We run contract sack-loading crews at feed mills and cement depots, and we build our own field equipment. Lifting sacks by hand is costing us people, so we want a palletizing robot arm with a fork gripper.

1. Sacks: 25 to 50 kg, 600 x 350 to 800 x 430 mm, 100 to 150 mm thick, woven or paper.
2. Sacks arrive lengthwise on rollers 45 mm in diameter at 70 mm pitch. The pick-up table's side rails stand clear of the forks.
3. Pallets: 1,200 x 1,000 mm and 150 mm high, one each side of the conveyor, loaded to 1,250 mm above the floor.
4. Rate: 500 sacks an hour, 16 hours a day.
5. Tool flange to ISO 9409-1-125-6-M10, carrying 100 kg, because we will hang other tools on it.
6. Our standard cabinet drives it: 380 V three-phase, four servo drives, 9.75 kW of motors in all. Two rectangular connectors in size 24B housings; air at 6 bar through 10 mm tube.
7. It bolts to our floor frames: four M20 on a 670 mm square.
8. It must pass a gate 900 mm wide and 2.4 m high in one piece, weigh at most 1,100 kg and be liftable by a hoist.
9. The air is full of cement and meal dust.
10. If power or air fails, the arm must stay up and the sack must stay held. An overrunning arm must be stopped mechanically.
11. We need 60 a year. Cost aim: 25,000 euros each, without the cabinet.
12. The maker is a general machinery firm with cutting, forming, welding, machining and painting in house. Its regular suppliers do castings, forgings, mouldings, extrusions, rubber, sheet plastics, plating, heat treatment and electronics.

# The design

**What the sacks and pallets ask of the arm**

A 50 kg sack leaves 50 kg of the flange's 100 for the gripper, which I estimate at 42. With the wrist and part of the forearm, the arm's end carries about 150 kg. Lifting at half a g makes that 150 x 9.81 x 1.5 = 2.2 kN.

I put each pallet's near edge 1,080 mm from the waist axis, its 1,000 mm side pointing outward. The smallest sack's centre lies at least 175 mm inside the edges, so the flange stays between 1,255 mm and √(1,905² + 425²) = 1,952 mm. The forks' tips swing 427 mm below the flange as they open. They open above the neighbouring sacks, so a full pallet needs the flange at 1,250 + 427 = 1,677 mm.

**Two screws instead of two big gearboxes**

An articulated arm needs a geared shoulder. At 1.8 m the load asks 2.2 x 1.8 = 4 kN m there, more than three times the rating of the reducer that suffices at the waist. Two such gearboxes work against the cost aim.

I choose a pantograph with sides of 220 and 1,100 mm. One ball screw moves the wrist out at 6 times its slider's travel; a second moves it up at 5 times. Strokes of 240 and 350 mm give 1,440 and 1,750 mm at the wrist. A short side of 110 would shorten the slides, but raise the lift force to 10 x 1.47 = 14.7 kN, beyond a 4 kW motor on a 10 mm lead.

- Lift: 5 x 1.47 = 7.4 kN to hold. The 19.1 N m motor gives 2π x 19.1 x 0.9 / 0.010 = 10.8 kN.
- Reach: the payload's weight puts nothing on this screw, but the arms' own weight does. I estimate 5.5 kN in the far high corner. Holding that takes 8.75 N m of the motor's 9.55; moving against it takes 9.7, slightly over the rating.

A counterweight could relieve the lift. At 0.6 m behind the pivot it would need 150 x 1.65 / 0.6 = 410 kg, which breaks the mass limit. The screws and their brakes hold the arm instead.

**Keeping the sack level with only four drives**

The cabinet's drives go to waist, reach, lift and wrist, so none is left for levelling. Two rods through a bracket at the elbow do it. The front rod's levers are 168 mm long and stay 31 degrees off dead centre, an effective lever of 87 mm. With 100 kg on the flange and 25 in the wrist, the wrist's 150 mm offset loads it with 125 x 9.81 x 0.15 / 0.087 = 2.1 kN at rest, and an estimated 6 kN in a brake stop.

**Turning at the waist**

At the far sack the inertia is about 600 kg m²: sack, gripper and wrist make 117 x 1.95² = 445, arms and frame the rest. Reaching 98 degrees a second in 0.6 s takes 1,710 N m. Four such ramps in 7.2 s average 990 N m (rms), within the reducer's 1,176, but that doesn't show its life. A 3 kW motor drives it by belt, 122.5:1 in all.

The slewing bearing carries the arm. Bolting the reducer rigidly across it would make the two fight over every misalignment, so a 3 mm plate ties the reducer's flange to the pedestal, stiff in torque and soft in tilt. The waist turns 165 degrees each way, ample for the 90 + 19 = 109 that a pallet on either side needs.

If the arm overruns, a lug meets a soft 30 mm steel pin at 274 mm radius. The pin gives at 44 kN, or 12 kN m, before the arm does at 15.

**Arms, pivots and slides**

The rear arm is the lever that lifts the load. Its worst bending is at the second pin: 2.2 kN x 1.1 m x cos 20° = 2.3 kN m. Two feet, 98 mm deep and 16 thick there with 50 mm bores, have a section modulus of 44,400 mm³, so the bending stress is 51 MPa, and the pull along the arm adds at most 15. S355 is ample against yielding; the welds' fatigue decides the shape. The feet keep their depth until they lie on the box, then taper.

Main pivots are 40 mm pins in sealed taper roller bearings. The front arm's foot runs in self-aligning bearings, so the carriage's two ears need not be perfectly in line.

Milling rail seats inside a finished frame would need a large machine. Instead each slide is built on a welded ladder 324 mm wide, milled on its own, then shimmed and dowelled between walls 330 mm apart. The arm pulls the lift slider upward, so the fixed bearing is at the bottom and the screw works in tension.

**Forks that pass between rollers**

Suction cups leak on dusty woven sacks, and side clamps burst paper ones. Eight 12.7 mm stainless fingers a side, at 70 mm pitch, pass the 25 mm roller gaps with 6 mm each side. There is 487 mm between the shut racks, and the press bar reaches sacks from 50 to 174 mm thick.

A 63 mm air cylinder shuts each jaw with 107 N m. With the whole load on the finger tips, 130 mm from the shaft, each jaw needs 65 N m: half of a 50 kg sack at 1.5 g, plus half the press bar's 270 N.

**Plate, bar and sheet for sixty a year**

Cast pedestals and arms need patterns and a long lead for every change. At 60 a year I use cut plate and sawn tube, welded, with only bearing seats, mounting faces and fitted or tapped holes machined afterwards. Pins, hubs and spacers are turned.

The dust cover is two vacuum-formed ABS halves. Hand-laid glass fibre needs more labour, and folded steel more seams. The halves have 1.2 degrees of draft and round-bottomed grooves for the sheet to follow. At 800 mm wide, with the two largest motors upright inside, the cover passes the gate.

**Leads, air and a safe stop**

Leads and air rise through the reducer's hollow centre. Clamps a metre apart spread the 165 degrees of twist over cable rated for 180 a metre. A conduit follows the levelling rods to the wrist.

Every servo has a brake, and each ball screw a second one on its free end. The lift's 32 N m holds 2π x 32 / 0.010 = 20 kN, even with the belt off. Bistable valves behind a non-return valve keep the jaws shut when power or air goes, but only until the trapped air leaks away.

Without a stop, a runaway wrist would wind up its leads and air tube. A lug milled on the output hub therefore meets a soft 14 mm steel pin at 80 mm radius, 168 degrees each way. The pin hangs from a post welded to the wrist housing. I estimate the swinging load at 8.4 kg m²: the largest sack and the gripper 3.4 each, the motor's rotor 1.6. At the motor's full 225 degrees a second that is 65 J. Over its free 28 mm the pin gives at 6.9 kN, or 550 N m. With the motor still pushing at 190, the hand stops in 65 / 360 = 0.18 rad, or 10 degrees. The drive must limit the motor to that, its rated torque: at its peak it would push at 3 x 2.39 x 80 = 574 N m, and the pin would not stop it. A tool with more inertia must turn slower.

**Building and servicing it**

Pedestal, slewing bearing and reducer come first, then the frame, the two finished slides, motors and belts, arms, wrist, rods and gripper, and last leads and covers. Hatches reach the slewing bolts. With the shell off, four holes in the frame walls take shackles.

**Check against the brief**

1. Sacks: met; 487 mm wide and 50 to 174 mm thick.
2. Rollers: met, 6 mm each side of a finger.
3. Pallets: met with the base plate at floor level. Between flange heights of 580 and 1,850 mm the arm covers radii of 1,215 to 2,125 mm, and it can stack to 1,423 mm. Heights count from the base plate, so the floor frame's must be asked.
4. Rate: to be tested. Two 90-degree swings take 3.0 s, four 500 mm vertical moves 2.6 s and the jaws 0.6 s: 6.2 s against 7.2 allowed. The life of reducer, screws and guides at 16 hours a day must be worked out first.
5. Flange: holes, recess and outside met. The output hub is turned to the standard's 160 mm, as the 150 that would do for the bolts falls 10 short; 100 kg to be proved by a load test.
6. Cabinet and air: met; 3 + 4 + 2 + 0.75 = 9.75 kW, two 24B housings, a 10 mm tube inlet. Whether the drives have inputs for the screws' encoders is still to be asked.
7. Floor frame: met, 670 mm square.
8. Gate: met, 800 mm wide and 2,045 high with the arm parked and the gripper lengthwise. Mass: estimated at 830 to 930 kg; to be weighed. Hoist: met, but only with the shell off and the arm drawn in; on two of the four holes, 930 kg shears the wall at 8 MPa.
9. Dust: not met yet, and to be tested after the changes. Most bearings are sealed and the ball nuts have wipers, but the 6005 and 6205 bearings still need seals, and the cover is open where the arm passes through it. Brush strips must close that slot, with the motors' heat under the closed cover still to be checked, and as meal dust can explode, every electrical part on the robot must suit the mill's dust zone.
10. Loss of power or air: not met yet, and to be tested after the change. Each jaw cylinder needs a spring-applied rod lock. The locks make the gripper longer and heavier, so its clearance from the shell must be checked and its weight too, as 50 - 42 leaves only 8 kg for both. Overrun: all four axes have mechanical stops, still to be tested; the wrist's holds only with its drive's torque limit set. The slides' 8 mm rubber rings must each take 150 x 1.5² / 2 = 169 J plus the motor's share; whether they can must be worked out, and longer buffers fitted if not. The rod locks, brush strips, bearing seals and dust-rated parts are not in the model that follows, and with the weld, life, reach motor and stop sums they hold up its release.
11. Cost: not costed; the parts and labour must be priced before release. The pantograph, the welded plate and the formed cover serve it.

Weak spots I accept, except the foot welds, reach motor and wrist stop until their sums are shown:
- Stops on the links cut three corners off the work area, and above 1,850 mm the controller keeps within a radius of 1,600.
- The reach motor slightly exceeds its rating while it moves against the load in the far high corner. Its rms torque over a cycle there must be worked out.
- I expect fatigue to show first at the rear arm's foot welds, so strain gauges go there. A crack could drop the arm, so their life at 500 x 16 = 8,000 sacks a day must be worked out, and the joint strengthened if it is short.
- Sacks drop a little more than their own thickness.
- A full overrun costs a stop pin. At the wrist, with the motor still pushing, it also loads the gearbox with about 260 N m, over its 190, so the gearbox must then be checked too.
- If its drive's torque limit fails, the wrist can push past its stop pin. A 16 mm pin would give at 550 x (16 / 14)³ = 821 N m, above the motor's 574, but the post and gearbox must be worked out for that blow.
- Changing the waist belt means drawing the leads out through the reducer.

design.py (build123d, millimetres) builds the pieces and their assembly, and ends with product, the parts list, where each made piece names the folder of its shop programs. Its other words: bodies: what moves as one, the first standing still; joins: how the copies of a body hold; joints: a tree, each at 0 in the pose drawn; stops: copies that meet at the end of a range; loops: pins that close a linkage; couples: gears, screws, belts and cables; cables: drawn only; order: each copy with the way it comes from, and how far; show: about six seconds of the product at work; stands: false if it is held, hung or bolted down; mounted: what a wall, door or bench holds; yearly: how many are made in a year; spec: the ratings, loads, sizes and flows of such a product; drives: what moves each axis; tools: tool points with their payload; unit: two parts of one bought reducer or screw. Part 1 of 5:

FILE: design.py
"""Four-axis pantograph sack palletizer with a clamshell fork gripper."""

import functools
import math

from build123d import *


# ---------------------------------------------------------------- stock
T2, T3, T5, T6, T8, T10, T13, T16, T19, T25, T50 = 1.9, 3.04, 4.76, 6.35, 7.94, 9.53, 12.7, 15.88, 19.05, 25.4, 50.8
PITCH = {3: 0.5, 4: 0.7, 5: 0.8, 6: 1, 8: 1.25, 10: 1.5, 12: 1.75, 16: 2}
CLEAR = {3: 3.4, 4: 4.5, 5: 5.5, 6: 6.6, 8: 9, 10: 11, 12: 13.5, 16: 17.5, 20: 24}
LEAD_IN, SUNK_HEAD = 0.5, 22.4  # the second is the countersink of an ISO 10642 M10
SLIP = 0.02  # taken off a shaft that is pushed in by hand
TIGHT = 0.02  # taken off a bore that a bearing, bush or dowel is pressed into
WELD_GAP = 0.3
FACING = 2  # milled off rolled plate where it must be flat
NIP = 0.2  # a bearing stands this proud, so that its cover clamps it


def polar(r, angle):
    return r * math.cos(math.radians(angle)), r * math.sin(math.radians(angle))


def circle_of(diameter, count, start=0):
    return [polar(diameter / 2, start + 360 * k / count) for k in range(count)]


def corners(x, y):
    return [(x, y), (-x, y), (-x, -y), (x, -y)]


def moved(point, length, angle):
    return shifted(point, polar(length, angle))


def shifted(point, by):
    return point[0] + by[0], point[1] + by[1]


# ---------------------------------------------------------------- the linkage; points are (y, z), angles from +y
SHORT, LONG = 220, 1100  # sides of the parallelogram: the wrist moves 6 x the reach and 5 x the lift
UPPER_ANGLE, FORE_ANGLE = 147.8, 261.3
PIN_D = (-37, 1187)
PIN_E = moved(PIN_D, LONG, UPPER_ANGLE)
PIN_B = moved(PIN_D, -SHORT, FORE_ANGLE)
PIN_A = moved(PIN_B, -SHORT, UPPER_ANGLE)
PIN_C = moved(PIN_B, LONG, UPPER_ANGLE)
PIN_F = moved(PIN_E, LONG, FORE_ANGLE)
REAR_LEVER, FRONT_LEVER = (160, 170), (-135, 100)  # the levelling rods lie this far from the pins; the front one stays 31 degrees off its dead centre
WAIST_SWING, WRIST_SWING = 165, 165
PEDESTAL_TURN, HAND_TURN = 37, -23
WAIST_MIDDLE = PEDESTAL_TURN - 90  # in mid range the arm stands over the name plate
REACH_RANGE, LIFT_RANGE = (-175, 65), (-335, 15)  # the slides from stop to stop; the controller stays 3 inside
FORE_LEAST, UPPER_LEAST, UPPER_MOST = 173, 86, 162  # stops on the links keep them off their dead centres, each other and the shell

# ---------------------------------------------------------------- pedestal; its sockets face +x
BASE_SIDE, ANCHORS = 750, corners(335, 335)
PEDESTAL_R, PEDESTAL_FLAT, SIDE_HALF, PEDESTAL_TOP = 342, 290, 181, 584
WALL_HIGH = PEDESTAL_TOP - T25 - T19
BOW_ANGLE = math.degrees(math.acos(SIDE_HALF / (PEDESTAL_R - T8)))
HATCH_ANGLE, HATCH_SILL = 35, 60
COVER_ANGLE, COVER_GAP, COVER_HOLE = 44, 8, 7
COVER_SCREWS = [(a, z) for a in (-40, 40) for z in (24, 186, 350, WALL_HIGH - 24)] + [(a, z) for a in (-13, 13) for z in (24, WALL_HIGH - 24)]
NAME_PLATE, NAME_AT, NAME_T = (200, 140), 430, 0.91
NAME_SCREWS = corners(NAME_PLATE[0] / 2 - 8, NAME_PLATE[1] / 2 - 8)
SOCKETS, SOCKET_HOLE, SOCKET_SCREWS = [(20, 110), (20, 190)], (112, 36), corners(65, 16)  # Han 24B bulkhead cut-out
AIR_INLET, PEDESTAL_EARTH = (-110, 150), (125, 110)
DUMP_AT, DUMP_BODY, DUMP_SCREWS = (AIR_INLET[0], 260), (44, 70, 56), [(-30, 0), (30, 0)]  # the exhaust valve behind the air inlet
TOP_LIP, RING_RECESS = 8, 2
RING_SEAT = PEDESTAL_TOP - RING_RECESS
RING_OD, RING_RACE, RING_ID, RING_HIGH, RING_STEP = 493, 400, 307, 70, 10  # slewing bearing 010.25.400 to JB/T 2300
RING_SEAT_D, TABLE_SPIGOT = RING_OD + 0.4, RING_ID - 0.1
OUTER_BOLTS, INNER_BOLTS, RING_THREAD = circle_of(457, 20, 9), circle_of(343, 20, 9), 32
TOP_OPENING = 372  # the bolts of both rings are retightened from inside the pedestal
LIFTING_EYES = corners(215, 205)  # threads for hoisting the bare pedestal, shut by painted screws
HOME_R, HOME_GAP, WAIST_WARNING = 133, 2, 144  # a bolt under the turntable passes a home switch in mid range, and a limit switch each way
WAIST_SWITCHES = [polar(HOME_R, 90 + angle) for angle in (0, WAIST_WARNING, -WAIST_WARNING)]
WAIST_FLAG = polar(HOME_R, PEDESTAL_TURN + 90 - WAIST_MIDDLE)
SHOULDER_D, SHOULDER_LONG, SHOULDER_HEAD, SHOULDER_THREAD = 12, 30, 9, 16  # ISO 7379 shoulder screw, M10
STOP_R, POST_SIDE, POST_HIGH, POST_LONG, POST_THREAD = 274, 44.45, 38.1, 127, 16
# The stop pin gives at 44 kN, 12 kN m, before the outstretched arm does at 15: a full overrun, 1150 J, bends it 34 degrees, and it is renewed.
STOP_PIN, STOP_HEAD, BUFFER_D, BUFFER_HIGH = 30, 44, 56, 18
LUG_WIDE, LUG_TIP, LUG_HIGH, LUG_STEP = 60, 296, 24, 186  # part of the turntable, stepped down to pass under the shell
WAIST_STOP = 180 - math.degrees(math.asin((LUG_WIDE + BUFFER_D) / 2 / STOP_R))

# ---------------------------------------------------------------- waist drive
TABLE_Z = RING_SEAT + RING_HIGH
TABLE_D, SPIGOT = 392, 4
TABLE_HIGH = T50 - SPIGOT - FACING
TABLE_HOLDS, HOLD_HOLE = circle_of(280, 6, 30), 8.5  # to hold the turntable while the reducer's seat is faced
DECK_OPENING, DECK_SEAT_D = 252, TABLE_D + 4  # the seat under the deck is faced after welding
DECK_Z = TABLE_Z + TABLE_HIGH - FACING
DECK_TOP = DECK_Z + T19
DECK_BOLTS = corners(47, 174) + corners(72, 128)  # between the rail beds, where a driver reaches them
DECK_DOWELS, DECK_DOWEL = [(146, 0), (-146, 0)], 16
BUFFER_Z = TABLE_Z + LUG_HIGH - BUFFER_HIGH - 2
# The reducer's flange is tied to the pedestal by a thin plate, stiff in torque and soft in tilt and height: the slewing bearing carries the arm.
FLEX_Z, FLEX_D, FLEX_WIDE, FLEX_PILOT, FLEX_HOLE = PEDESTAL_TOP - T25, 426, 300, 118, 12.5
FLEX_SCREWS = [polar(200, side + angle) for side in (90, 270) for angle in (-40, -20, 0, 20, 40)]
HUB_D, HUB_PILOT, HUB_BORE, HUB_BOLTS = 175, 100, 110, circle_of(140, 8, 22.5)
CABLE_BORE, LINER_D, LINER_WALL = 60.2, 60, 2.5
CASE_D, CASE_PILOT, CASE_FLANGE, CASE_THREAD, CASE_BOLTS = 250, 199, 22, 21, circle_of(226, 12, 15)
INPUT_D, PULLEY_BOLTS = 100, circle_of(83, 6)
REDUCER_RATIO, WRIST_RATIO, SCREW_LEAD = 36.75, 80, 10
BELT_PITCH, BELT_WIDE, BELT_BACK, PULLEY_WIDE = 8, 30, 2.2, 36  # HTD 8M
BIG_TEETH, WAIST_TEETH, SLIDE_TEETH = 80, 24, 28

# ---------------------------------------------------------------- slides: x across, y along the travel, z = 0 on the pin
CARRIAGE_TOP, BLOCK_TOP, RAIL_SEAT, SCREW_AXIS, BAR_TOP = -76, -100, -148, -145, -190
RAIL_X, RAIL_WIDE, RAIL_HIGH, RAIL_PITCH = 110, 34, 29, 80  # size 35 profile rail
BLOCK_LONG, BLOCK_WIDE, BLOCK_FLANGE, BLOCK_SCREWS, BLOCKS = 112, 100, 80, corners(41, 31), corners(RAIL_X, 60)
CARRIAGE, CARRIAGE_T, BLOCK_SEAT = (320, 236), CARRIAGE_TOP - BLOCK_TOP, 58
CARRIAGE_SCREWS = [shifted(block, hole) for block in BLOCKS for hole in BLOCK_SCREWS]
WALL_X = 165
# Each slide stands on a ladder of two beds and two cross bars, which is welded, milled and then hung between the frame's walls with a gap each side.
# Its screws float 1 each way in their holes: it is clocked square to the waist's axis, the gap at each screw is filled with shims, the screws are
# tightened, and two dowels a side are drilled through the wall into the bed.
LADDER_GAP, LADDER_HOLE, LADDER_SHIM, LADDER_DOWEL = 3, 12, (50, 13), (10, 32)  # the shim's side and slot
BED_X, BED_DOWEL_DEEP = WALL_X - LADDER_GAP, 22
BED_STOCK, BED_WIDE, BED_HIGH, BED_SCREW, BAR_LONG = 76.2, 72.2, 44.45, 22, 2 * BED_X - 10
END_RELIEF = (60, 10)  # beyond this corner the reach's end bar is cut away for the rear arm's foot
SUPPORT_WIDE, SUPPORT_CROWN, SUPPORT_SINK, SUPPORT_SHOULDER, POCKET_WIDE, POCKET_R = 114.3, 38, 3, 16, 138, 10
SUPPORT_FOOT = BAR_TOP - SUPPORT_SINK - SCREW_AXIS
COVER_HOLES, HEAD_SEAT = corners(29, 29), {6: (11, 6.5), 10: (18, 11), 12: (20, 13)}
JOURNAL, STUB, LOCKNUT, STOP_RING = 25, 19, 12, (76, 46, 8)
THRUST_BEARING, END_BEARING = (25, 62, 17), (25, 52, 15)
HOUSING_WIDE, HOUSING_KEEL, HOUSING_TOP, SCREW_ROOM = 101.6, 42, BLOCK_TOP - SCREW_AXIS, 4
DOWEL_SEAT, DOWEL_DEEP = 10 - TIGHT, 12
WARNING = 40  # a limit switch trips this far before its stop; braking from full speed takes 31
STOP_BAR, STOP_PAD, PAD_POST = 31.75, (90, 30, 12), (101.6, 31.75, 50.8)  # a bar across each link lands on a rubber pad on a carriage
LINK_PAD, FRONT_PAD, REAR_PAD = (68, CARRIAGE_TOP), (-111, CARRIAGE_TOP + PAD_POST[2]), (103, CARRIAGE_TOP)


class Support:
    """A bearing block of a ball screw, and the cross bar in whose pocket it stands; the pocket's flanks take its thrust."""

    def __init__(self, block, bar, bar_wide, size, screws, bearings=0, long=None, cover_holes=COVER_HOLES):
        self.block, self.bar, self.bar_wide, self.size, self.screws, self.bearings, self.cover_holes = block, bar, bar_wide, size, screws, bearings, cover_holes
        self.long = long or SUPPORT_SHOULDER + bearings * THRUST_BEARING[2] - NIP
        self.seat = THRUST_BEARING[1] - TIGHT if bearings else END_BEARING[1] + SLIP  # the end bearing floats by 1 each way as the screw warms
        self.seat_deep = self.long - SUPPORT_SHOULDER if bearings else END_BEARING[2] + 2
        self.pocket = POCKET_WIDE, self.long + 0.05


REACH_THRUST = Support("Thrust block", "Thrust bar", 63.5, 10, corners(45, 14), bearings=2)
REACH_END = Support("End block", "End bar", 50.8, 12, [(43, 0), (-43, 0)], long=24, cover_holes=corners(24, 24))
LIFT_THRUST = Support("Lift thrust block", "Lift thrust bar", 88.9, 10, corners(45, 22), bearings=3)  # two of them, in tandem, hold the arm up
LIFT_END = Support("Lift end block", REACH_THRUST.bar, REACH_THRUST.bar_wide, 10, REACH_THRUST.screws, long=REACH_THRUST.long)  # a sinking arm lands on it


class Brake:
    """A spring-applied brake with an encoder, on the free end of a ball screw; it holds the arm while the belt is off."""

    def __init__(self, body, disc, diameter, long, cover, screw_long):
        self.body, self.disc, self.diameter, self.long, self.cover, self.screw_long = body, disc, diameter, long, cover, screw_long


class Slide:
    """The sizes in which the two slides differ, measured along the travel from the pin as drawn."""

    def __init__(self, name, place, stroke, carriage, rail_from, rail_long, screw_d, nut, housing, housing_screws, thrust, far, brake):
        self.name, self.place, self.stroke, self.carriage, self.screw_d = name, place, stroke, carriage, screw_d
        self.thrust, self.far, self.brake = thrust, far, brake
        self.rail_long, self.rail_middle = rail_long, rail_from + rail_long / 2
        self.nut_d, self.flange_d, self.flange_t, self.nut_long, self.flats, bolt_circle, angles = nut  # flange and hole pattern of DIN 69051 form B
        self.nut_screws = [polar(bolt_circle / 2, side + a) for side in (0, 180) for a in angles]
        self.housing_long, self.housing_at = housing[1] - housing[0], (housing[0] + housing[1]) / 2
        self.housing_screws, self.flange_at = corners(*housing_screws), housing[1]
        self.dowels = [(side * housing_screws[0], 0) for side in (1, -1)]
        self.fixed = housing[0] + stroke[0] - STOP_RING[2]
        self.end = housing[1] + self.flange_t + stroke[1] + STOP_RING[2]
        self.supports = [(thrust, self.fixed - thrust.long / 2), (far, self.end + far.long / 2)]
        self.locknut_at, self.brake_at = self.fixed - thrust.long - NIP, self.end + far.long + brake.cover
        self.pulley_at = self.locknut_at - LOCKNUT - 2 - PULLEY_WIDE
        count = (rail_long - 40) // RAIL_PITCH + 1
        self.rail_holes = [(k - (count - 1) / 2) * RAIL_PITCH for k in range(count)]
        self.bed_dowels = [self.rail_holes[0] + RAIL_PITCH / 2, self.rail_holes[-1] - RAIL_PITCH / 2]
        self.switches = [carriage + stop + way * (BLOCKS[0][1] + BLOCK_FLANGE / 2 - WARNING) for stop, way in zip(stroke, (-1, 1))]

    def on_wall(self, along, level):
        return tuple((self.place * Pos(0, along, level)).position)[1:]

    def beside_bed(self, holes):
        return [self.on_wall(self.rail_middle + y, BAR_TOP + BED_SCREW) for y in holes]


REACH = Slide("Reach", Pos(0, *PIN_D), REACH_RANGE, -30, -323, 480, 32, (50, 80, 14, 90, 62, 65, (-45, 0, 45)), (-55, 21), (38, 22),
              REACH_THRUST, REACH_END, Brake("Reach brake", "Reach brake disc", 86, 30, 0, 35))
LIFT = Slide("Lift", Pos(0, *PIN_A) * Rot(90, 0, 0), LIFT_RANGE, 0, -480, 640, 40, (63, 93, 16, 93, 70, 78, (-45, -15, 15, 45)), (-68, 68), (40, 55),
             LIFT_THRUST, LIFT_END, Brake("Screw brake", "Brake disc", 100, 66, T8, 80))
LIFT_Y, REACH_Z = PIN_A[0] - SCREW_AXIS, PIN_D[1] + SCREW_AXIS
PULLEY_Z, PULLEY_Y = PIN_A[1] + LIFT.pulley_at, PIN_D[0] + REACH.pulley_at

# ---------------------------------------------------------------- frame and motors
MOTOR_X, WAIST_CENTRES, REACH_DROP = 276, 274.7, 152  # centre distances of the lift, waist and reach belts
PILOT_PLAY = 0.1
BIG_FACE, SMALL_FACE = PULLEY_Z + PULLEY_WIDE + 40, PULLEY_Y + PULLEY_WIDE + 19
SHELF, GUSSET_Y, GUSSET = (174, 240), 84, (135, 88)
BIG_PLATE, BIG_SLOTS = (180, 244), corners(45, 104)
SMALL_PLATE, SMALL_SLOTS, SLOT_WASHER = (150, 220), corners(40, 92), (10.5, 20, 2)
LUG_FROM, LUG_LOW = 72, 815
DECK = [(190, -165), (190, 345), (315, 355), (315, 398), (-315, 398), (-315, 355), (-190, 345), (-190, -165), (-315, -175), (-315, -218), (315, -218), (315, -175)]
SHELL_MOUNTS = [(298, -200), (298, 378)]
WALL = [(-215, DECK_TOP), (398, DECK_TOP), (490, 850), (490, 900), (412, 1442), (262, 1442), (262, 1230), (150, 1095), (-360, 1095), (-360, 1000), (-325, 960), (-325, 818)]
CABLE_WINDOW, WINDOW_SIDE, WINDOW_R = (128, 915), 80, 15
WAYS = {"power": (24, -24, 11), "encoder": (24, -8, 7), "wrist power": (8, -10, 9), "wrist encoder": (5, 6, 7), "gripper": (-8, 20, 8), "air": (-2, -26, 10),
        "board": (-22, 10, 8), "lower switch": (-26, 28, 4), "upper switch": (-18, 32, 4), "earth": (-24, -14, 5)}  # each cable's place in the window, and its diameter
WALL_WINDOWS = [(0, PULLEY_Z + 12, 150, 50), (LIFT_Y, PULLEY_Z + 12, 110, 50), (-190, 905, 130, 110), (*CABLE_WINDOW, WINDOW_SIDE, WINDOW_SIDE), (290, 1100, 60, 160)]
SHACKLES, SHACKLE_HOLE = [(-230, 1060), (415, 1150)], 26  # with the shell off and the arm drawn in, the robot is hoisted by these
LADDER_SCREWS = REACH.beside_bed(REACH.rail_holes) + LIFT.beside_bed(LIFT.rail_holes)
LADDER_DOWELS = REACH.beside_bed(REACH.bed_dowels) + LIFT.beside_bed(LIFT.bed_dowels)
REACH_SWITCHES, LIFT_SWITCHES = ([slide.on_wall(at, BLOCK_TOP - 10) for at in slide.switches] for slide in (REACH, LIFT))
# The leads are robot cable, rated for 180 degrees of twist a metre. They are clamped to the base and to the frame, a metre apart, and lie
# untwisted with the waist in mid range, so its 165 degrees each way wring them by 165 a metre.
LEADS = {"lift power": 11, "lift encoder": 7, "wrist power": 9, "wrist encoder": 7, "gripper": 8, "reach brake": 7, "lift brake": 7,
         "waist power": 11, "waist encoder": 7, "reach power": 11, "reach encoder": 7, "earth": 5, "board": 8}  # their diameters, in order round the air tube
LEAD_RING, LEAD_GAP, GATHERED, AIR_TUBE = 41, 1.8, 0.85, 10  # in the liner the ring of leads closes up to that share, 46 across in 55
LEAD_CLAMP, LEAD_SCREWS, LEAD_HOLE = (88, 20), circle_of(74, 4, 45), 58
LEAD_WIDE, LEAD_FOOT, LEAD_FOOT_SCREWS = 100, 55, [(12, -35), (12, 35)]
LEAD_Z, LEAD_X = PULLEY_Z + PULLEY_WIDE + 7, 80
LEAD_FOOT_HOLES = [(LEAD_FOOT + 2 * T5 - along, across) for along, across in LEAD_FOOT_SCREWS]  # from the bracket's heel
CONDUIT_HOLDER, FRAME_EARTHS = (128, 1050), [(20, 855), (185, 1010)]
BOARD, BOARD_T, BOARD_AT, BOARD_HOLES, STANDOFF = (110, 64), 1.6, (-45, 925), corners(50, 27), 10
SWITCH_HEADERS, MAIN_HEADER = [(x, BOARD[1] / 2) for x in (-32, -16, 0, 16, 32)], (BOARD[0] / 2, 0)  # their mouths
HEADER_Z = STANDOFF + BOARD_T + 3.5


class Servo:
    """A flange-mounted AC servo: frame size, length, spigot, bolt circle and screw, shaft and key."""

    def __init__(self, frame, long, flange, pilot, bolt_circle, screw, shaft, shaft_long, key):
        self.frame, self.long, self.flange, self.pilot, self.screw = frame, long, flange, pilot, screw
        self.shaft, self.shaft_long, self.key, self.holes = shaft, shaft_long, key, circle_of(bolt_circle, 4, 45)
        self.plugs = [(-0.2 * frame, 0, long + 22), (0.2 * frame, 0, long + 34)]  # power with brake; encoder


WAIST_SERVO = Servo(180, 245, 18, 114.3, 200, 12, 35, 79, (10, 3))
LIFT_SERVO = Servo(180, 285, 18, 114.3, 200, 12, 35, 79, (10, 3))
REACH_SERVO = Servo(130, 200, 13, 110, 145, 8, 22, 57, (6, 2.5))
WRIST_SERVO = Servo(90, 167, 10, 80, 100, 6, 16, 35, (5, 2))
STUB_KEY = (6, 2.5)

# ---------------------------------------------------------------- shell: the corners of its core, which the skin clears by SHELL_R
SHELL_RIM = [(-371, 1117), (-371, 857), (-224, 700), (405, 700), (532, 877), (416, 1560), (379, 1601), (105, 1601)]
SHELL_BOW, BOW_BEVEL, BEVELS = (-170, 1360), 140, [172, 112, 160, 102, 104, 128, 136]
RIM_X, SIDE_X, SHELL_R, SHELL_WALL = 323, 386, 14, 6
SHELL_DRAFT = 1.2  # the halves leave their tools sideways
GROOVES, GROOVE_R, GROOVE_DEEP = (1052, 982, 912), 33, 8.5  # round-bottomed so that the sheet follows them
# the slot's front end and back end, each a point and the wall's normal there, and its width from the seam
ARM_SLOT, ROD_SLOT = (((-354, 1166), 146), ((462, 1380), 10), 95), (((-288, 1259), 142), ((454, 1425), 10), 140)
SHELL_NECK, SEAM_GAP, SEAM_X, STRAP_WIDE = 198, 0.6, 10, 42
MOUNT_PAD, MOUNT_WASHER, SEAM_WASHER, CLINCH_HOLE = (8.4, 24, 4), (8.4, 24, 2), (6.4, 12, 1.6), 8.7

# ---------------------------------------------------------------- arms and pivots
ARM_WIDE, FRONT_DEEP, REAR_DEEP, BOX_CORNER = 127, 114.3, 88.9, 8
FRONT_BOX_FROM, REAR_BOX_FROM, CHEEK_LAP = 230, 180, 100
REAR_BOX_FOOT = 195  # from pin B, clear of the link on its stop
# The rear arm is the lever that lifts the load, and has the thicker wall. Its feet keep their full depth until they lie on the box, and then taper,
# so that their welds end away from the box's corners. They are spot-faced down to a cheek's thickness for the pins' heads and caps.
FRONT_WALL, REAR_WALL = T5, T6
FOOT_T, FOOT_LONG, FOOT_DEEP, FOOT_TIP, FOOT_TAPER, FOOT_SPOT = T19, 550, 98, 56, 120, 78
# Each box is shut by end plates, and a web braces each fork as far as the next link leaves room.
END_LAND, END_VENT, FRONT_WEB, REAR_WEB, WEB_THROAT, WEB_BITE = 2.5, 24, 76, 60, 55, 35
FORK_X, CHEEK_X = ARM_WIDE / 2, ARM_WIDE / 2 + T16
FOREARM_WIDE, END_R = 112, 54
FOREARM = [(0, 0, END_R), (178, -98, 30), (SHORT + LONG, 0, END_R), (SHORT, 60, 30)]
TOOLING_HOLE, FOOT_HOLES, CHEEK_HOLE = 6.6, [(70, 0), (150, 0)], (92, 110)  # to hold the plates for boring
BOSS_D, BOSS_X, BOSS_BORE, HUB_OUTSIDE, SIDE_SHOULDER = 88.9, 61, 61, 82.55, 60
PIN, CAP_D, CAP_T, CAP_SPIGOT, SEAL_T = 40, 74, 9, 50, 8
TAPER_BEARING, SIDE_BEARING, EAR_BEARING = (40, 68, 19), (40, 68, 15), (40, 80, 28)
# Each pin's head is screwed to the far cheek; the near cap clamps the cones and floats in its cheek, so a fork may be 1 wide or narrow.
PIN_HEAD, KEEPER_T, KEEPER_SCREWS, CAP_FLOAT = 8, 4, circle_of(61, 4, 45), 1.5
CONE_ABUTMENT, GREASE_HOLE, GREASE_AT, GREASE_OUT, NIPPLE_THREAD = 46, 4, -20, 20, 6  # grease passes through pin and spacer to the rollers
PIN_NIPPLE, CARRIAGE_NIPPLE = (10, 1), (16, 1.5)  # thread and pitch
CONE_X = BOSS_X - SEAL_T
CONE_GAP = 2 * (CONE_X - TAPER_BEARING[2])
# A spacer and a pack of shims between the cones take the end screw's force past the rollers. Each boss is set on the bench, on a dummy pin and before
# its seals go in: the end play is clocked with 1.8 of shims, and the near cone is lifted to take out that much and 0.03 for preload.
CONE_SHIM = 1  # with bearings of nominal width, which may need 0.64 more
CONE_SPACER = CONE_GAP - CONE_SHIM
PIN_X, SLEEVE_X = 76.5, CHEEK_X + 8
LID_D, SMALL_LID_D, LEVER_LID_D, LID_T = 47, 36, 34, 8
# Pin D runs in two self-aligning bearings that go in from outside: the far ear locates the arm, and in the near one it floats.
EAR_X, FAR_EAR_X, FAR_EAR_T, EAR_R = SLEEVE_X + 1, SLEEVE_X + 3, 31.75, 56
EAR_SEAT, EAR_SHOULDER, EAR_SCREWS = EAR_BEARING[1] + SLIP, 72, circle_of(96, 4, 45)
FAR_BEARING_X = FAR_EAR_X + FAR_EAR_T + NIP  # its outer face
ROD_X, ROD_D, ROD_WALL, EYE_D, EYE_WIDE = 107, 25.4, 3, 60.325, 28
ROD_BEARING, STUD_HEAD, STUD_SPIGOT = (25, 47, 12), 32, 7  # the spigot is short enough to go in beside the rear arm's foot
BRACKET_X = 125
BRACKET_R, BRACKET_END_R, BRACKET_WINDOW = 52, 27, [(2, 68, 8), (92, 132, 6), (-58, 100, 6)]
HUB_LONG = BRACKET_X + T13 + 3 - EAR_X
OUTER_BEARING_X = EAR_X + HUB_LONG - SIDE_BEARING[2] - 4
CONDUIT_D = 34

# ---------------------------------------------------------------- wrist; z = 0 on the tool flange, +y toward pin F
WRIST_PIN = (150, 196)
WRIST_STUD = shifted(WRIST_PIN, FRONT_LEVER)
TOOL = (0, PIN_F[0] - WRIST_PIN[0], PIN_F[1] - WRIST_PIN[1])
WRIST_D, WRIST_FROM, WRIST_TO, WRIST_ROOM, GEAR_SEAT = 139.7, 71, 200, 120, 104
CROSS_BEARING, WRIST_SEAL, WRIST_SHOULDER = (70, 100, 13), (80, 95, 8), 88
RETAINER_T, RETAINER_SCREWS = 12, circle_of(118, 6, 30)
FLANGE_D, FLANGE_T, NECK_D, FLANGE_RECESS, RECESS_DEEP = 160, 16, 108, 80, 8  # outside, recess and holes of ISO 9409-1-125-6-M10
# The hand's stop pin gives at 6.9 kN, 550 N m: a full overrun, 65 J, bends it 27 degrees, and it is renewed.
HAND_STOP_AT, HAND_STOP_R, HAND_STOP_PIN, HAND_STOP_LOW = -55, 80, 14, 21  # the angle lies between the flange's screws and clear of the grease nipple
HAND_POST, HAND_LUG = (36, 94, 78, 114), (18, 83, 50)  # width, outer radius, bottom and top; width, outer radius and top
HAND_STOP = 180 - math.degrees(math.asin((HAND_LUG[0] + HAND_STOP_PIN) / 2 / HAND_STOP_R))
FLANGE_SCREWS, FLANGE_DOWEL = circle_of(125, 6, 30), polar(62.5, 0)
CLAMP_D, CLAMP_T, CLAMP_SCREWS = 82, 8, circle_of(50, 4, 45)
GEAR_D, GEAR_LONG, GEAR_SHAFT, GEAR_FLANGE, GEAR_SCREWS = 80, 111, 20, (118, 10), circle_of(104, 4)
WRIST_CHEEK = [(-27, WRIST_FROM + 2, 2), (58, WRIST_FROM - 20, -20), (125, 108, 42), (*WRIST_PIN, END_R), (*WRIST_STUD, 30), (-45, 262, 20), (-39, WRIST_TO, -10)]
WRIST_EARTH = (60, 150)
FAR_CHEEK = WRIST_CHEEK[:4] + [(-25, WRIST_TO - 4, 4)]
SENSOR_FLAT, SENSOR_SCREWS, SENSOR_TOP, SENSOR_R, SENSOR_FOOT, SWITCH_HOLE = 68, (150, 180), 192, CHEEK_HOLE[0], 74, 12.5  # the home switch between the cheeks
WRIST_NIPPLE = (225, 93)  # angle and height
TAPER_SEAT, SIDE_SEAT, ROD_SEAT, CROSS_SEAT = (size[1] - TIGHT for size in (TAPER_BEARING, SIDE_BEARING, ROD_BEARING, CROSS_BEARING))

# ---------------------------------------------------------------- gripper; x along the beams, y along the bag
HAND_PLATE, HAND_T, HAND_SPIGOT = (230, 250), 14, FLANGE_RECESS - 0.15
BEAM, BEAM_LONG, BEAM_Y, SLOT_LIP, SLOT_DEEP, BEAM_CORE = 40, 710, 105, 4.3, 12.3, 15  # 40 x 40 profile, slot 8
PLATE_SCREWS = corners(98, BEAM_Y) + corners(62, BEAM_Y)
JAW_X, JAW_Z, JAW_OPEN = 205, -135, 46
HANGER_DROP, HANGER_FOOT, HANGER_R, HANGER_SCREWS = -JAW_Z - HAND_T - BEAM, 110, 32, (-44, 44)
HANGER_SHOULDER, SHAFT_D, SHAFT_SHOULDER, LEVER_Y = 41, 30, BEAM_Y - T19 / 2, 134
KEY, KEY_LONG = (8, 7, 4), 14  # DIN 6885: width, height, depth in the shaft
KEYSEAT, LEVER_KEYWAY = KEY_LONG + 0.5, ROD_BEARING[0] / 2 + KEY[1] - KEY[2] + 0.3
# ISO 15552 cylinder, bore 63: E 75, TG 56.5, 121 long and the stroke, spigots 45, rod 20 with WH 37 to its M16x1.5, ports G3/8
CYLINDER_BORE, STROKE, CYLINDER, TIE_SCREWS, CYLINDER_SPIGOT, PISTON_ROD, ROD_OUT = 63, 60, 75, 56.5, 45, 20, 37
CYLINDER_LONG, END_CAP, PORT_IN = 121 + STROKE, 36, 20
TRUNNION_D, TRUNNION_LONG, TRUNNION_SPAN, TRUNNION_T = 20, 20, 90, 24  # TD, TL, TM and TK of its trunnion flange, on the front face
CRANK_PIN, CLEVIS, CLEVIS_SLOT, CLEVIS_THROAT, CLEVIS_REACH, ROD_NUT = 16, 32, 16, 32, 64, 8  # ISO 8140 clevis: CK, CL, CM, LE and CE, and its lock nut
CRANK_R, CRANK_EYE = STROKE / 2 / math.sin(math.radians(JAW_OPEN / 2)), 15
CYLINDER_Z = JAW_Z + CRANK_R * math.cos(math.radians(JAW_OPEN / 2))
CYLINDER_ENDS = (TRUNNION_T / 2, TRUNNION_T / 2 + CYLINDER_LONG)
CLEVIS_X = CYLINDER_ENDS[0] - ROD_OUT - ROD_NUT - CLEVIS_REACH - STROKE  # from the trunnion, with the rod out and the jaw open
TRUNNION_X = JAW_X - STROKE / 2 - CLEVIS_X
CRANK_BUSH, TRUNNION_BUSH = (CRANK_PIN, 18, 12), (TRUNNION_D, 23, 15)  # ISO 3547
CRANK_SEAT, TRUNNION_SEAT = CRANK_BUSH[1] - TIGHT, TRUNNION_BUSH[1] - TIGHT
TRUNNION_Y, TRUNNION_EYE = TRUNNION_SPAN / 2 + 0.3 + T19 / 2, 20
CROSS_X, CROSS_PLATE, CROSS_SCREWS = 300, (104, 250), corners(38, BEAM_Y)
CROSS_NOTCH = (20, 40)  # round the cylinder's front speed control
TRUNNION_SCREWS = [shifted((TRUNNION_X - CROSS_X, 0), p) for p in corners(13, TRUNNION_Y)]
BOX_AT, BOX_SCREWS = (288, 25), [(-32, 0), (32, 0)]  # of the valves on one cross plate, and the junction box on the other
FINGER, FINGER_PITCH, FINGERS, FINGER_X, FINGER_TOP, FINGER_DROP, TINE, FINGER_BEND = 12.7, 70, 8, 45, -84, -255, 175, 20
RACK_BAR, RACK_LONG, RACK_BARS = 31.75, 520, (-100, -185)
LEVER_FOOT = FINGER_X + FINGER / 2 + T6
LEVER = [(0, 0, 40), (LEVER_FOOT - 15, -72, -15), (LEVER_FOOT + 3, -200, 3), (LEVER_FOOT + 16, -200, 3), (LEVER_FOOT - 16, -62, 35)]
REGULATOR_X, REGULATOR_SCREWS = -40, [(-38, 0), (38, 0)]
PRESS_STROKE, PRESS_BORE, RAM_PLATE = 125, 25, (91, 38, 10)
PRESS_BODY, PRESS_SCREWS, PRESS_FOOT = (93, 42, 37.5 + PRESS_STROKE), corners(20, 14), [(0, -12), (0, 12)]
PRESS_Z = -HAND_T - PRESS_BODY[2] - 6 - RAM_PLATE[2]
PRESS_BAR, BAR_COUNTERBORE = (38.1, 390, T13), 6.5
PRESS_PAD = 4  # rubber, which keeps the sack from sliding along the forks in a swing

# ---------------------------------------------------------------- sketches and features
UP = (Align.CENTER, Align.CENTER, Align.MIN)
DOWN = (Align.CENTER, Align.CENTER, Align.MAX)
piece = functools.cache


def tangents(circles):
    """Start, end and heading of each straight of an outline that runs anticlockwise round circles (x, y, r); r < 0 is hollow."""
    runs = []
    for (x1, y1, r1), (x2, y2, r2) in zip(circles, circles[1:] + circles[:1]):
        heading = math.degrees(math.atan2(y2 - y1, x2 - x1) + math.asin((r1 - r2) / math.hypot(x2 - x1, y2 - y1)))
        runs.append((moved((x1, y1), r1, heading - 90), moved((x2, y2), r2, heading - 90), heading))
    return runs


def wrapped(circles):
    runs = tangents(circles)
    with BuildSketch() as sketch:
        with BuildLine():
            for (start, end, heading), following in zip(runs, runs[1:] + runs[:1]):
                Line(start, end)
                if math.dist(end, following[0]) > 1e-6:
                    TangentArc(end, following[0], tangent=polar(1, heading))
        make_face()
    return sketch.sketch


def half_section(points, lead_in=LEAD_IN):
    """The section of a turned piece from points (diameter, z), anticlockwise; its outside corners are chamfered."""
    points = [Vector(d / 2, z) for d, z in points]
    outline = []
    for before, here, after in zip(points[-1:] + points, points, points[1:] + points[:1]):
        came, goes = (here - before).normalized(), (after - here).normalized()
        outline += [here - came * lead_in, here + goes * lead_in] if lead_in and here.X and came.cross(goes).Z > 0.9 else [here]
    with BuildSketch(Plane.XZ) as sketch:
        Polygon(*outline, align=None)
    return sketch.sketch


def ring_section(bore, outside, high, z=0, lead_in=LEAD_IN):
    return half_section([(bore, z), (outside, z), (outside, z + high), (bore, z + high)], lead_in)


def facing(point, way):
    return Plane(origin=point, z_dir=way).location


def on(z, points, way=1):
    """Places on the level z that look up, or down with way = -1."""
    return [Pos(x, y, z) * Rot(90 - 90 * way, 0, 0) for x, y in points]


def drilled(places, diameter, depth):
    with Locations(*places):
        Cylinder(diameter / 2, depth, align=DOWN, mode=Mode.SUBTRACT)


def seated(places, diameter, depth):
    """Bores with a lead-in."""
    drilled(places, diameter, depth)
    with Locations(*places):
        Cone(diameter / 2, diameter / 2 + LEAD_IN, LEAD_IN, align=DOWN, mode=Mode.SUBTRACT)


def tapped(places, size, depth):
    """Blind threads, drilled three pitches deeper."""
    drilled(places, size, depth)
    drilled(places, round(size - PITCH[size] + 0.01, 1), depth + 3 * PITCH[size])


def strip_path(circles, thickness, wrap=False):
    """(straight, bend angle, inner radius) of a strip that runs round the circles; with wrap it ends rolled round the last but one."""
    runs = tangents(circles)[:-1]
    bends = [((b[2] - a[2]) % 360, circle[2] - thickness) for a, b, circle in zip(runs, runs[1:], circles[1:])] + [(0, 0)]
    path = [(math.dist(start, end), *bend) for (start, end, _), bend in zip(runs, bends)]
    return path[:-2] + [(path[-2][0], path[-2][1] - 1, path[-2][2])] if wrap else path


def strip_start(circles):
    start, _, heading = tangents(circles)[0]
    return Pos(*start) * Rot(0, 0, heading) * Rot(-90, 0, 0)


def strip_frames(path, thickness):
    """Where each straight of a strip begins: x along it, z toward the inside of its bends."""
    frames = [Location()]
    for straight, angle, radius in path:
        frames.append(frames[-1] * Pos(straight, 0, radius + thickness) * Rot(0, -angle, 0) * Pos(0, 0, -radius - thickness))
    return frames


def strip_section(path, thickness):
    frames = strip_frames(path, thickness)
    with BuildSketch() as sketch:
        with BuildLine():
            flat = lambda place: (place.position.X, place.position.Z)
            for z in (0, thickness):
                for frame, following, (straight, angle, radius) in zip(frames, frames[1:], path):
                    run = Line(flat(frame * Pos(0, 0, z)), flat(frame * Pos(straight, 0, z)))
                    if angle:
                        TangentArc(run @ 1, flat(following * Pos(0, 0, z)), tangent=run % 1)
            for frame in (frames[0], frames[-1]):
                Line(flat(frame), flat(frame * Pos(0, 0, thickness)))
        make_face()
    return Plane.XZ * sketch.sketch


# ---------------------------------------------------------------- pedestal
@piece
def make_base_plate():
    with BuildPart() as part:
        with BuildSketch():
            RectangleRounded(BASE_SIDE, BASE_SIDE, 12)
        extrude(amount=T19)
        drilled(on(T19, ANCHORS), CLEAR[20], T19)
        drilled(on(T19, [(LEAD_X - along, across) for along, across in LEAD_FOOT_HOLES]), 8, T19)
    return part.part


@piece
def make_pedestal_front():
    with BuildPart() as part:
        Box(2 * SIDE_HALF, WALL_HIGH, T13, align=(Align.CENTER, Align.MIN, Align.MIN))
        drilled(on(T13, [shifted((0, NAME_AT), p) for p in NAME_SCREWS]), 4, T13)
    return part.part


@piece
def make_pedestal_back():
    with BuildPart() as part:
        with BuildSketch():
            Rectangle(2 * SIDE_HALF, WALL_HIGH, align=(Align.CENTER, Align.MIN))
            with Locations(*SOCKETS):
                RectangleRounded(*SOCKET_HOLE, 4, mode=Mode.SUBTRACT)
        extrude(amount=T13)
        drilled(on(T13, [shifted(socket, p) for socket in SOCKETS for p in SOCKET_SCREWS]), 4, T13)
        drilled(on(T13, [AIR_INLET]), 16, T13)
        drilled(on(T13, [PEDESTAL_EARTH]), 6, T13)
        drilled(on(T13, [shifted(DUMP_AT, p) for p in DUMP_SCREWS]), 5, T13)
    return part.part


def on_bow(radius):
    return [Rot(0, 0, angle) * facing((radius, 0, z), (1, 0, 0)) for angle, z in COVER_SCREWS]


@piece
def make_pedestal_bow():
    with BuildPart() as part:
        revolve(Rot(0, 0, -BOW_ANGLE) * ring_section(2 * (PEDESTAL_R - T8), 2 * PEDESTAL_R, WALL_HIGH, lead_in=0), Axis.Z, 2 * BOW_ANGLE)
        hatch = ring_section(PEDESTAL_R, 3 * PEDESTAL_R, WALL_HIGH - 2 * HATCH_SILL, HATCH_SILL, 0)
        revolve(Rot(0, 0, -HATCH_ANGLE) * hatch, Axis.Z, 2 * HATCH_ANGLE, mode=Mode.SUBTRACT)
        drilled(on_bow(PEDESTAL_R + 1), 6, T8 + 2)
    return part.part


@piece
def make_pedestal_cover():
    with BuildPart() as part:
        section = ring_section(2 * PEDESTAL_R, 2 * (PEDESTAL_R + T2), WALL_HIGH - 2 * COVER_GAP, COVER_GAP, 0)
        revolve(Rot(0, 0, -COVER_ANGLE) * section, Axis.Z, 2 * COVER_ANGLE)
        drilled(on_bow(PEDESTAL_R + T2 + 1), COVER_HOLE, T2 + 2)
    return part.part


@piece
def make_top_plate():
    with BuildPart() as part:
        with BuildSketch():
            Circle(PEDESTAL_R + TOP_LIP)
            Rectangle(2 * (PEDESTAL_FLAT + TOP_LIP), BASE_SIDE, mode=Mode.INTERSECT)
        extrude(amount=T25)
        drilled(on(T25, [(0, 0)]), RING_SEAT_D, RING_RECESS)
        drilled(on(T25, [(0, 0)]), TOP_OPENING, T25)
        drilled(on(T25, OUTER_BOLTS), CLEAR[16], T25)
        drilled(on(T25, FLEX_SCREWS), 10, T25)
        drilled(on(T25, LIFTING_EYES), 16, T25)
    return part.part


@piece
def make_name_plate():
    with BuildPart() as part:
        with BuildSketch():
            RectangleRounded(*NAME_PLATE, 4)
        extrude(amount=NAME_T)
        drilled(on(NAME_T, NAME_SCREWS), CLEAR[4], NAME_T)
    return part.part


def on_stop_post(y):
    return facing((0, y, POST_HIGH / 2), (0, 1, 0))


@piece
def make_stop_post():
    with BuildPart() as part:
        Box(POST_SIDE, POST_LONG, POST_HIGH, align=UP)
        seated(on(POST_HIGH, [(0, 0)]), STOP_PIN, POST_HIGH)
        drilled([on_stop_post(POST_LONG / 2)], 8, POST_LONG / 2)
        drilled([on_stop_post(POST_LONG / 2)], CLEAR[8], (POST_LONG - STOP_PIN) / 2 - POST_THREAD)
    return part.part


@piece
def make_stop_pin():
    shank, neck = STOP_PIN - 3 * SLIP, BUFFER_Z - PEDESTAL_TOP
    with BuildPart() as part:
        revolve(half_section([(0, 0), (shank, 0), (shank, neck), (STOP_HEAD, neck), (STOP_HEAD, neck + BUFFER_HIGH), (0, neck + BUFFER_HIGH)], 1), Axis.Z)
    return part.part


# ---------------------------------------------------------------- waist
@piece
def make_flex_plate():
    with BuildPart() as part:
        with BuildSketch():
            Circle(FLEX_D / 2)
            Rectangle(FLEX_WIDE, FLEX_D + 2, mode=Mode.INTERSECT)  # a key passes beside it to the inner ring's bolts
        extrude(amount=-T3)
        drilled(on(0, [(0, 0)]), FLEX_PILOT, T3)
        drilled(on(0, HUB_BOLTS), CLEAR[12], T3)
        drilled(on(0, FLEX_SCREWS), FLEX_HOLE, T3)
        drilled(on(0, WAIST_SWITCHES), SWITCH_HOLE, T3)
    return part.part


@piece
def make_reducer_hub():
    pilot, foot, high, neck = HUB_PILOT - 2 * SLIP, FLEX_PILOT - 0.3, TABLE_Z - FLEX_Z, CABLE_BORE + 6
    with BuildPart() as part:
        revolve(half_section([(HUB_BORE, -3), (foot, -3), (foot, 0), (HUB_D, 0), (HUB_D, high), (pilot, high), (pilot, high + SPIGOT),
                              (neck, high + SPIGOT), (neck, high - 10), (HUB_BORE, high - 10)], 1), Axis.Z)
        drilled(on(high, HUB_BOLTS), CLEAR[12], high)
    return part.part


LINER_FROM, LINER_TO = TABLE_Z - 18, PULLEY_Z + PULLEY_WIDE + 3


@piece
def make_tube_liner():
    with BuildPart() as part:
        revolve(ring_section(LINER_D - 2 * LINER_WALL, LINER_D, round(LINER_TO - LINER_FROM), lead_in=0), Axis.Z)
    return part.part


LEAD_ALONG = WALL_X - 2 * T5
LEAD_PATH = [(LEAD_FOOT, 90, T5), (LEAD_ALONG + LEAD_WIDE / 2, 0, 0)]
CLAMP_SEAT = strip_frames(LEAD_PATH, T5)[1] * Pos(LEAD_ALONG, 0, T5)


@piece
def make_lead_bracket():
    with BuildPart() as part:
        extrude(strip_section(LEAD_PATH, T5), LEAD_WIDE / 2, both=True)
        drilled(on(T5, LEAD_FOOT_SCREWS), CLEAR[8], T5)
        drilled([CLAMP_SEAT], LEAD_HOLE, T5)
        drilled([CLAMP_SEAT * place for place in on(0, LEAD_SCREWS)], 5, T5)
    return part.part


@piece
def make_turntable():
    with BuildPart() as part:
        with BuildSketch() as outline:
            Circle(TABLE_D / 2)
            Rectangle(LUG_WIDE, LUG_TIP, align=(Align.CENTER, Align.MIN))
            fillet(outline.vertices().filter_by(lambda v: LUG_STEP < v.Y < TABLE_D / 2), 30)
            fillet(outline.vertices().group_by(Axis.Y)[-1], 6)
        extrude(amount=TABLE_HIGH)
        with Locations((0, LUG_STEP, LUG_HIGH)):
            Box(TABLE_D, TABLE_D, T50, align=(Align.CENTER, Align.MIN, Align.MIN), mode=Mode.SUBTRACT)
        revolve(half_section([(0, -SPIGOT), (TABLE_SPIGOT, -SPIGOT), (TABLE_SPIGOT, SPIGOT), (0, SPIGOT)]), Axis.Z)
        seated(on(TABLE_HIGH, [(0, 0)]), CASE_PILOT, T50)
        tapped(on(0, INNER_BOLTS, -1), 16, RING_THREAD + 1)
        drilled(on(TABLE_HIGH, CASE_BOLTS), 10, CASE_THREAD)
        drilled(on(TABLE_HIGH, CASE_BOLTS), 10 - PITCH[10], T50)
        drilled(on(TABLE_HIGH, TABLE_HOLDS), HOLD_HOLE, T50)
        tapped(on(TABLE_HIGH, DECK_BOLTS), 12, 26)
        drilled(on(TABLE_HIGH, DECK_DOWELS), DECK_DOWEL - TIGHT, DECK_DOWEL)
        drilled(on(TABLE_HIGH, DECK_DOWELS), DECK_DOWEL - 0.5, DECK_DOWEL + 2)
        tapped(on(-SPIGOT, [WAIST_FLAG], -1), 10, SHOULDER_THREAD + 3)
    return part.part


# ---------------------------------------------------------------- frame
@piece
def make_deck():
    with BuildPart() as part:
        with BuildSketch() as outline:
            Polygon(*DECK, align=None)
            fillet(outline.vertices(), 10)
            Circle(DECK_OPENING / 2, mode=Mode.SUBTRACT)
        extrude(amount=T19)
        drilled(on(0, [(0, 0)], -1), DECK_SEAT_D, FACING)
        drilled(on(T19, DECK_BOLTS), CLEAR[12], T19)
        drilled(on(T19, DECK_DOWELS), DECK_DOWEL, T19)
        drilled(on(T19, [(side * x, y) for x, y in SHELL_MOUNTS for side in (1, -1)]), 8, T19)
    return part.part


def frame_wall(switches):
    with BuildPart() as part:
        with BuildSketch() as outline:
            Polygon(*WALL, align=None)
            fillet(outline.vertices().filter_by(lambda v: v.Y > DECK_TOP + 1), 10)
            for y, z, wide, high in WALL_WINDOWS:
                with Locations((y, z)):
                    RectangleRounded(wide, high, WINDOW_R, mode=Mode.SUBTRACT)
        extrude(amount=T13)
        drilled(on(T13, SHACKLES), SHACKLE_HOLE, T13)
        drilled(on(T13, switches), 12, T13)
        drilled(on(T13, LADDER_SCREWS), LADDER_HOLE, T13)
        drilled(on(T13, LADDER_DOWELS), DOWEL_SEAT, T13)
    return part.part


@piece
def make_frame_wall():
    with BuildPart() as part:
        add(frame_wall(REACH_SWITCHES))
        drilled(on(T13, [CONDUIT_HOLDER, *FRAME_EARTHS]), 6, T13)
        drilled(on(T13, [shifted(BOARD_AT, p) for p in BOARD_HOLES]), 3, T13)
    return part.part


@piece
def make_far_wall():
    with BuildPart() as part:
        add(frame_wall(LIFT_SWITCHES))
        drilled(on(T13, [(across, LEAD_Z + along) for along, across in LEAD_FOOT_HOLES]), 8, T13)
        mirror(about=Plane.YZ, mode=Mode.REPLACE)
    return part.part


def on_bed_side(holes):
    return [facing((BED_X - RAIL_X, y, BED_SCREW), (1, 0, 0)) for y in holes]

def rail_bed(slide):
    seat = RAIL_SEAT - BAR_TOP
    with BuildPart() as part:
        with Locations((BED_X - RAIL_X - BED_WIDE / 2, 0, 0)):
            Box(BED_WIDE, slide.rail_long, BED_HIGH, align=UP)
        with Locations((RAIL_WIDE / 2 + SLIP, 0, seat)):  # the shoulder that the rail is pushed against
            Box(BED_WIDE, slide.rail_long, BED_HIGH, align=(Align.MAX, Align.CENTER, Align.MIN), mode=Mode.SUBTRACT)
        tapped(on(seat, [(0, y) for y in slide.rail_holes]), 8, 21)
        tapped(on_bed_side(slide.rail_holes), 10, 25)
        drilled(on_bed_side(slide.bed_dowels), DOWEL_SEAT, BED_DOWEL_DEEP)
    return part.part


@piece
def make_reach_bed():
    return rail_bed(REACH)


@piece
def make_lift_bed():
    return rail_bed(LIFT)


def cross_bar(support):
    with BuildPart() as part:
        Box(BAR_LONG, support.bar_wide, T25, align=DOWN)
        with BuildSketch():
            RectangleRounded(*support.pocket, POCKET_R)
        extrude(amount=-SUPPORT_SINK, mode=Mode.SUBTRACT)
        drilled(on(0, support.screws), support.size, T25)
    return part.part


@piece
def make_thrust_bar():
    return cross_bar(REACH_THRUST)


@piece
def make_lift_thrust_bar():
    return cross_bar(LIFT_THRUST)


@piece
def make_end_bar():
    with BuildPart() as part:
        add(cross_bar(REACH_END))
        with BuildSketch():
            with Locations(*[(side * (END_RELIEF[0] + BAR_LONG / 2), END_RELIEF[1]) for side in (1, -1)]):
                RectangleRounded(BAR_LONG, REACH_END.bar_wide, 4, align=(Align.CENTER, Align.MIN))
        extrude(amount=-T25, mode=Mode.SUBTRACT)
    return part.part


@piece
def make_motor_shelf():
    with BuildPart() as part:
        with BuildSketch() as outline:
            with Locations((WALL_X + T13 - MOTOR_X, 0)):
                Rectangle(*SHELF, align=(Align.MIN, Align.CENTER))
            chamfer(outline.vertices().group_by(Axis.X)[-1], 16)
            SlotOverall(124, 112, mode=Mode.SUBTRACT)
        extrude(amount=T13)
        drilled(on(T13, BIG_SLOTS), 10, T13)
    return part.part


@piece
def make_gusset():
    with BuildPart() as part:
        with BuildSketch():
            Polygon((0, 0), (0, -GUSSET[1]), (15, -GUSSET[1]), (GUSSET[0], -15), (GUSSET[0], 0), align=None)
        extrude(amount=T13)
    return part.part


@piece
def make_motor_lug():
    middle = REACH_Z - REACH_DROP
    with BuildPart() as part:
        with BuildSketch():
            with Locations((LUG_FROM, LUG_LOW - middle)):
                Rectangle(WALL_X - LUG_FROM, PIN_D[1] + BAR_TOP - T25 - 2 - LUG_LOW, align=Align.MIN)
        extrude(amount=T13)
        drilled(on(T13, [(y, x) for x, y in SMALL_SLOTS if y > 0]), 10, T13)
    return part.part


def motor_plate(servo, size, corner, slots):
    with BuildPart() as part:
        with BuildSketch() as outline:
            Rectangle(*size)
            chamfer(outline.vertices(), corner)
            with Locations(*slots):  # for the belt's tension
                SlotOverall(24, CLEAR[10] + 1.5, mode=Mode.SUBTRACT)
        extrude(amount=T13)
        seated(on(T13, [(0, 0)]), servo.pilot + PILOT_PLAY, T13)
        drilled(on(T13, servo.holes), servo.screw, T13)
    return part.part


@piece
def make_large_motor_plate():
    return motor_plate(LIFT_SERVO, BIG_PLATE, 28, BIG_SLOTS)


@piece
def make_small_motor_plate():
    return motor_plate(REACH_SERVO, SMALL_PLATE, 16, SMALL_SLOTS)


@piece
def make_sensor_board():
    with BuildPart() as part:
        Box(*BOARD, BOARD_T, align=UP)
        drilled(on(BOARD_T, BOARD_HOLES), 3.2, BOARD_T)
    return part.part


# ---------------------------------------------------------------- slides; blocks and housings have the screw along z, the carriage toward +y
def screw_support(support):
    long = support.long
    with BuildPart() as part:
        with Locations((0, SUPPORT_FOOT, 0)):
            Box(SUPPORT_WIDE, SUPPORT_CROWN - SUPPORT_FOOT, long, align=(Align.CENTER, Align.MIN, Align.MIN))
        seated(on(long, [(0, 0)]), support.seat, support.seat_deep)
        drilled(on(long, [(0, 0)]), STOP_RING[1], long)
        tops = [facing((x, SUPPORT_CROWN, long / 2 + along), (0, 1, 0)) for x, along in support.screws]
        drilled(tops, CLEAR[support.size], SUPPORT_CROWN - SUPPORT_FOOT)
        drilled(tops, *HEAD_SEAT[support.size])
        tapped(on(long, support.cover_holes), 6, 15)
    return part.part


@piece
def make_thrust_block():
    return screw_support(REACH_THRUST)


@piece
def make_lift_thrust_block():
    return screw_support(LIFT_THRUST)


@piece
def make_end_block():
    return screw_support(REACH_END)


@piece
def make_lift_end_block():
    return screw_support(LIFT_END)


@piece
def make_bearing_cover():
    with BuildPart() as part:
        with BuildSketch():
            RectangleRounded(2 * SUPPORT_CROWN, 2 * SUPPORT_CROWN, 6)
            Circle(25, mode=Mode.SUBTRACT)
        extrude(amount=T8)
        drilled(on(T8, COVER_HOLES), CLEAR[6], T8)
    return part.part


@piece
def make_stop_ring():
    with BuildPart() as part:
        with BuildSketch():
            Circle(STOP_RING[0] / 2)
            Circle(STOP_RING[1] / 2 - 2, mode=Mode.SUBTRACT)
        extrude(amount=STOP_RING[2])
    return part.part


def on_housing(slide, points):
    return [facing((x, HOUSING_TOP, y - slide.housing_long / 2), (0, 1, 0)) for x, y in points]
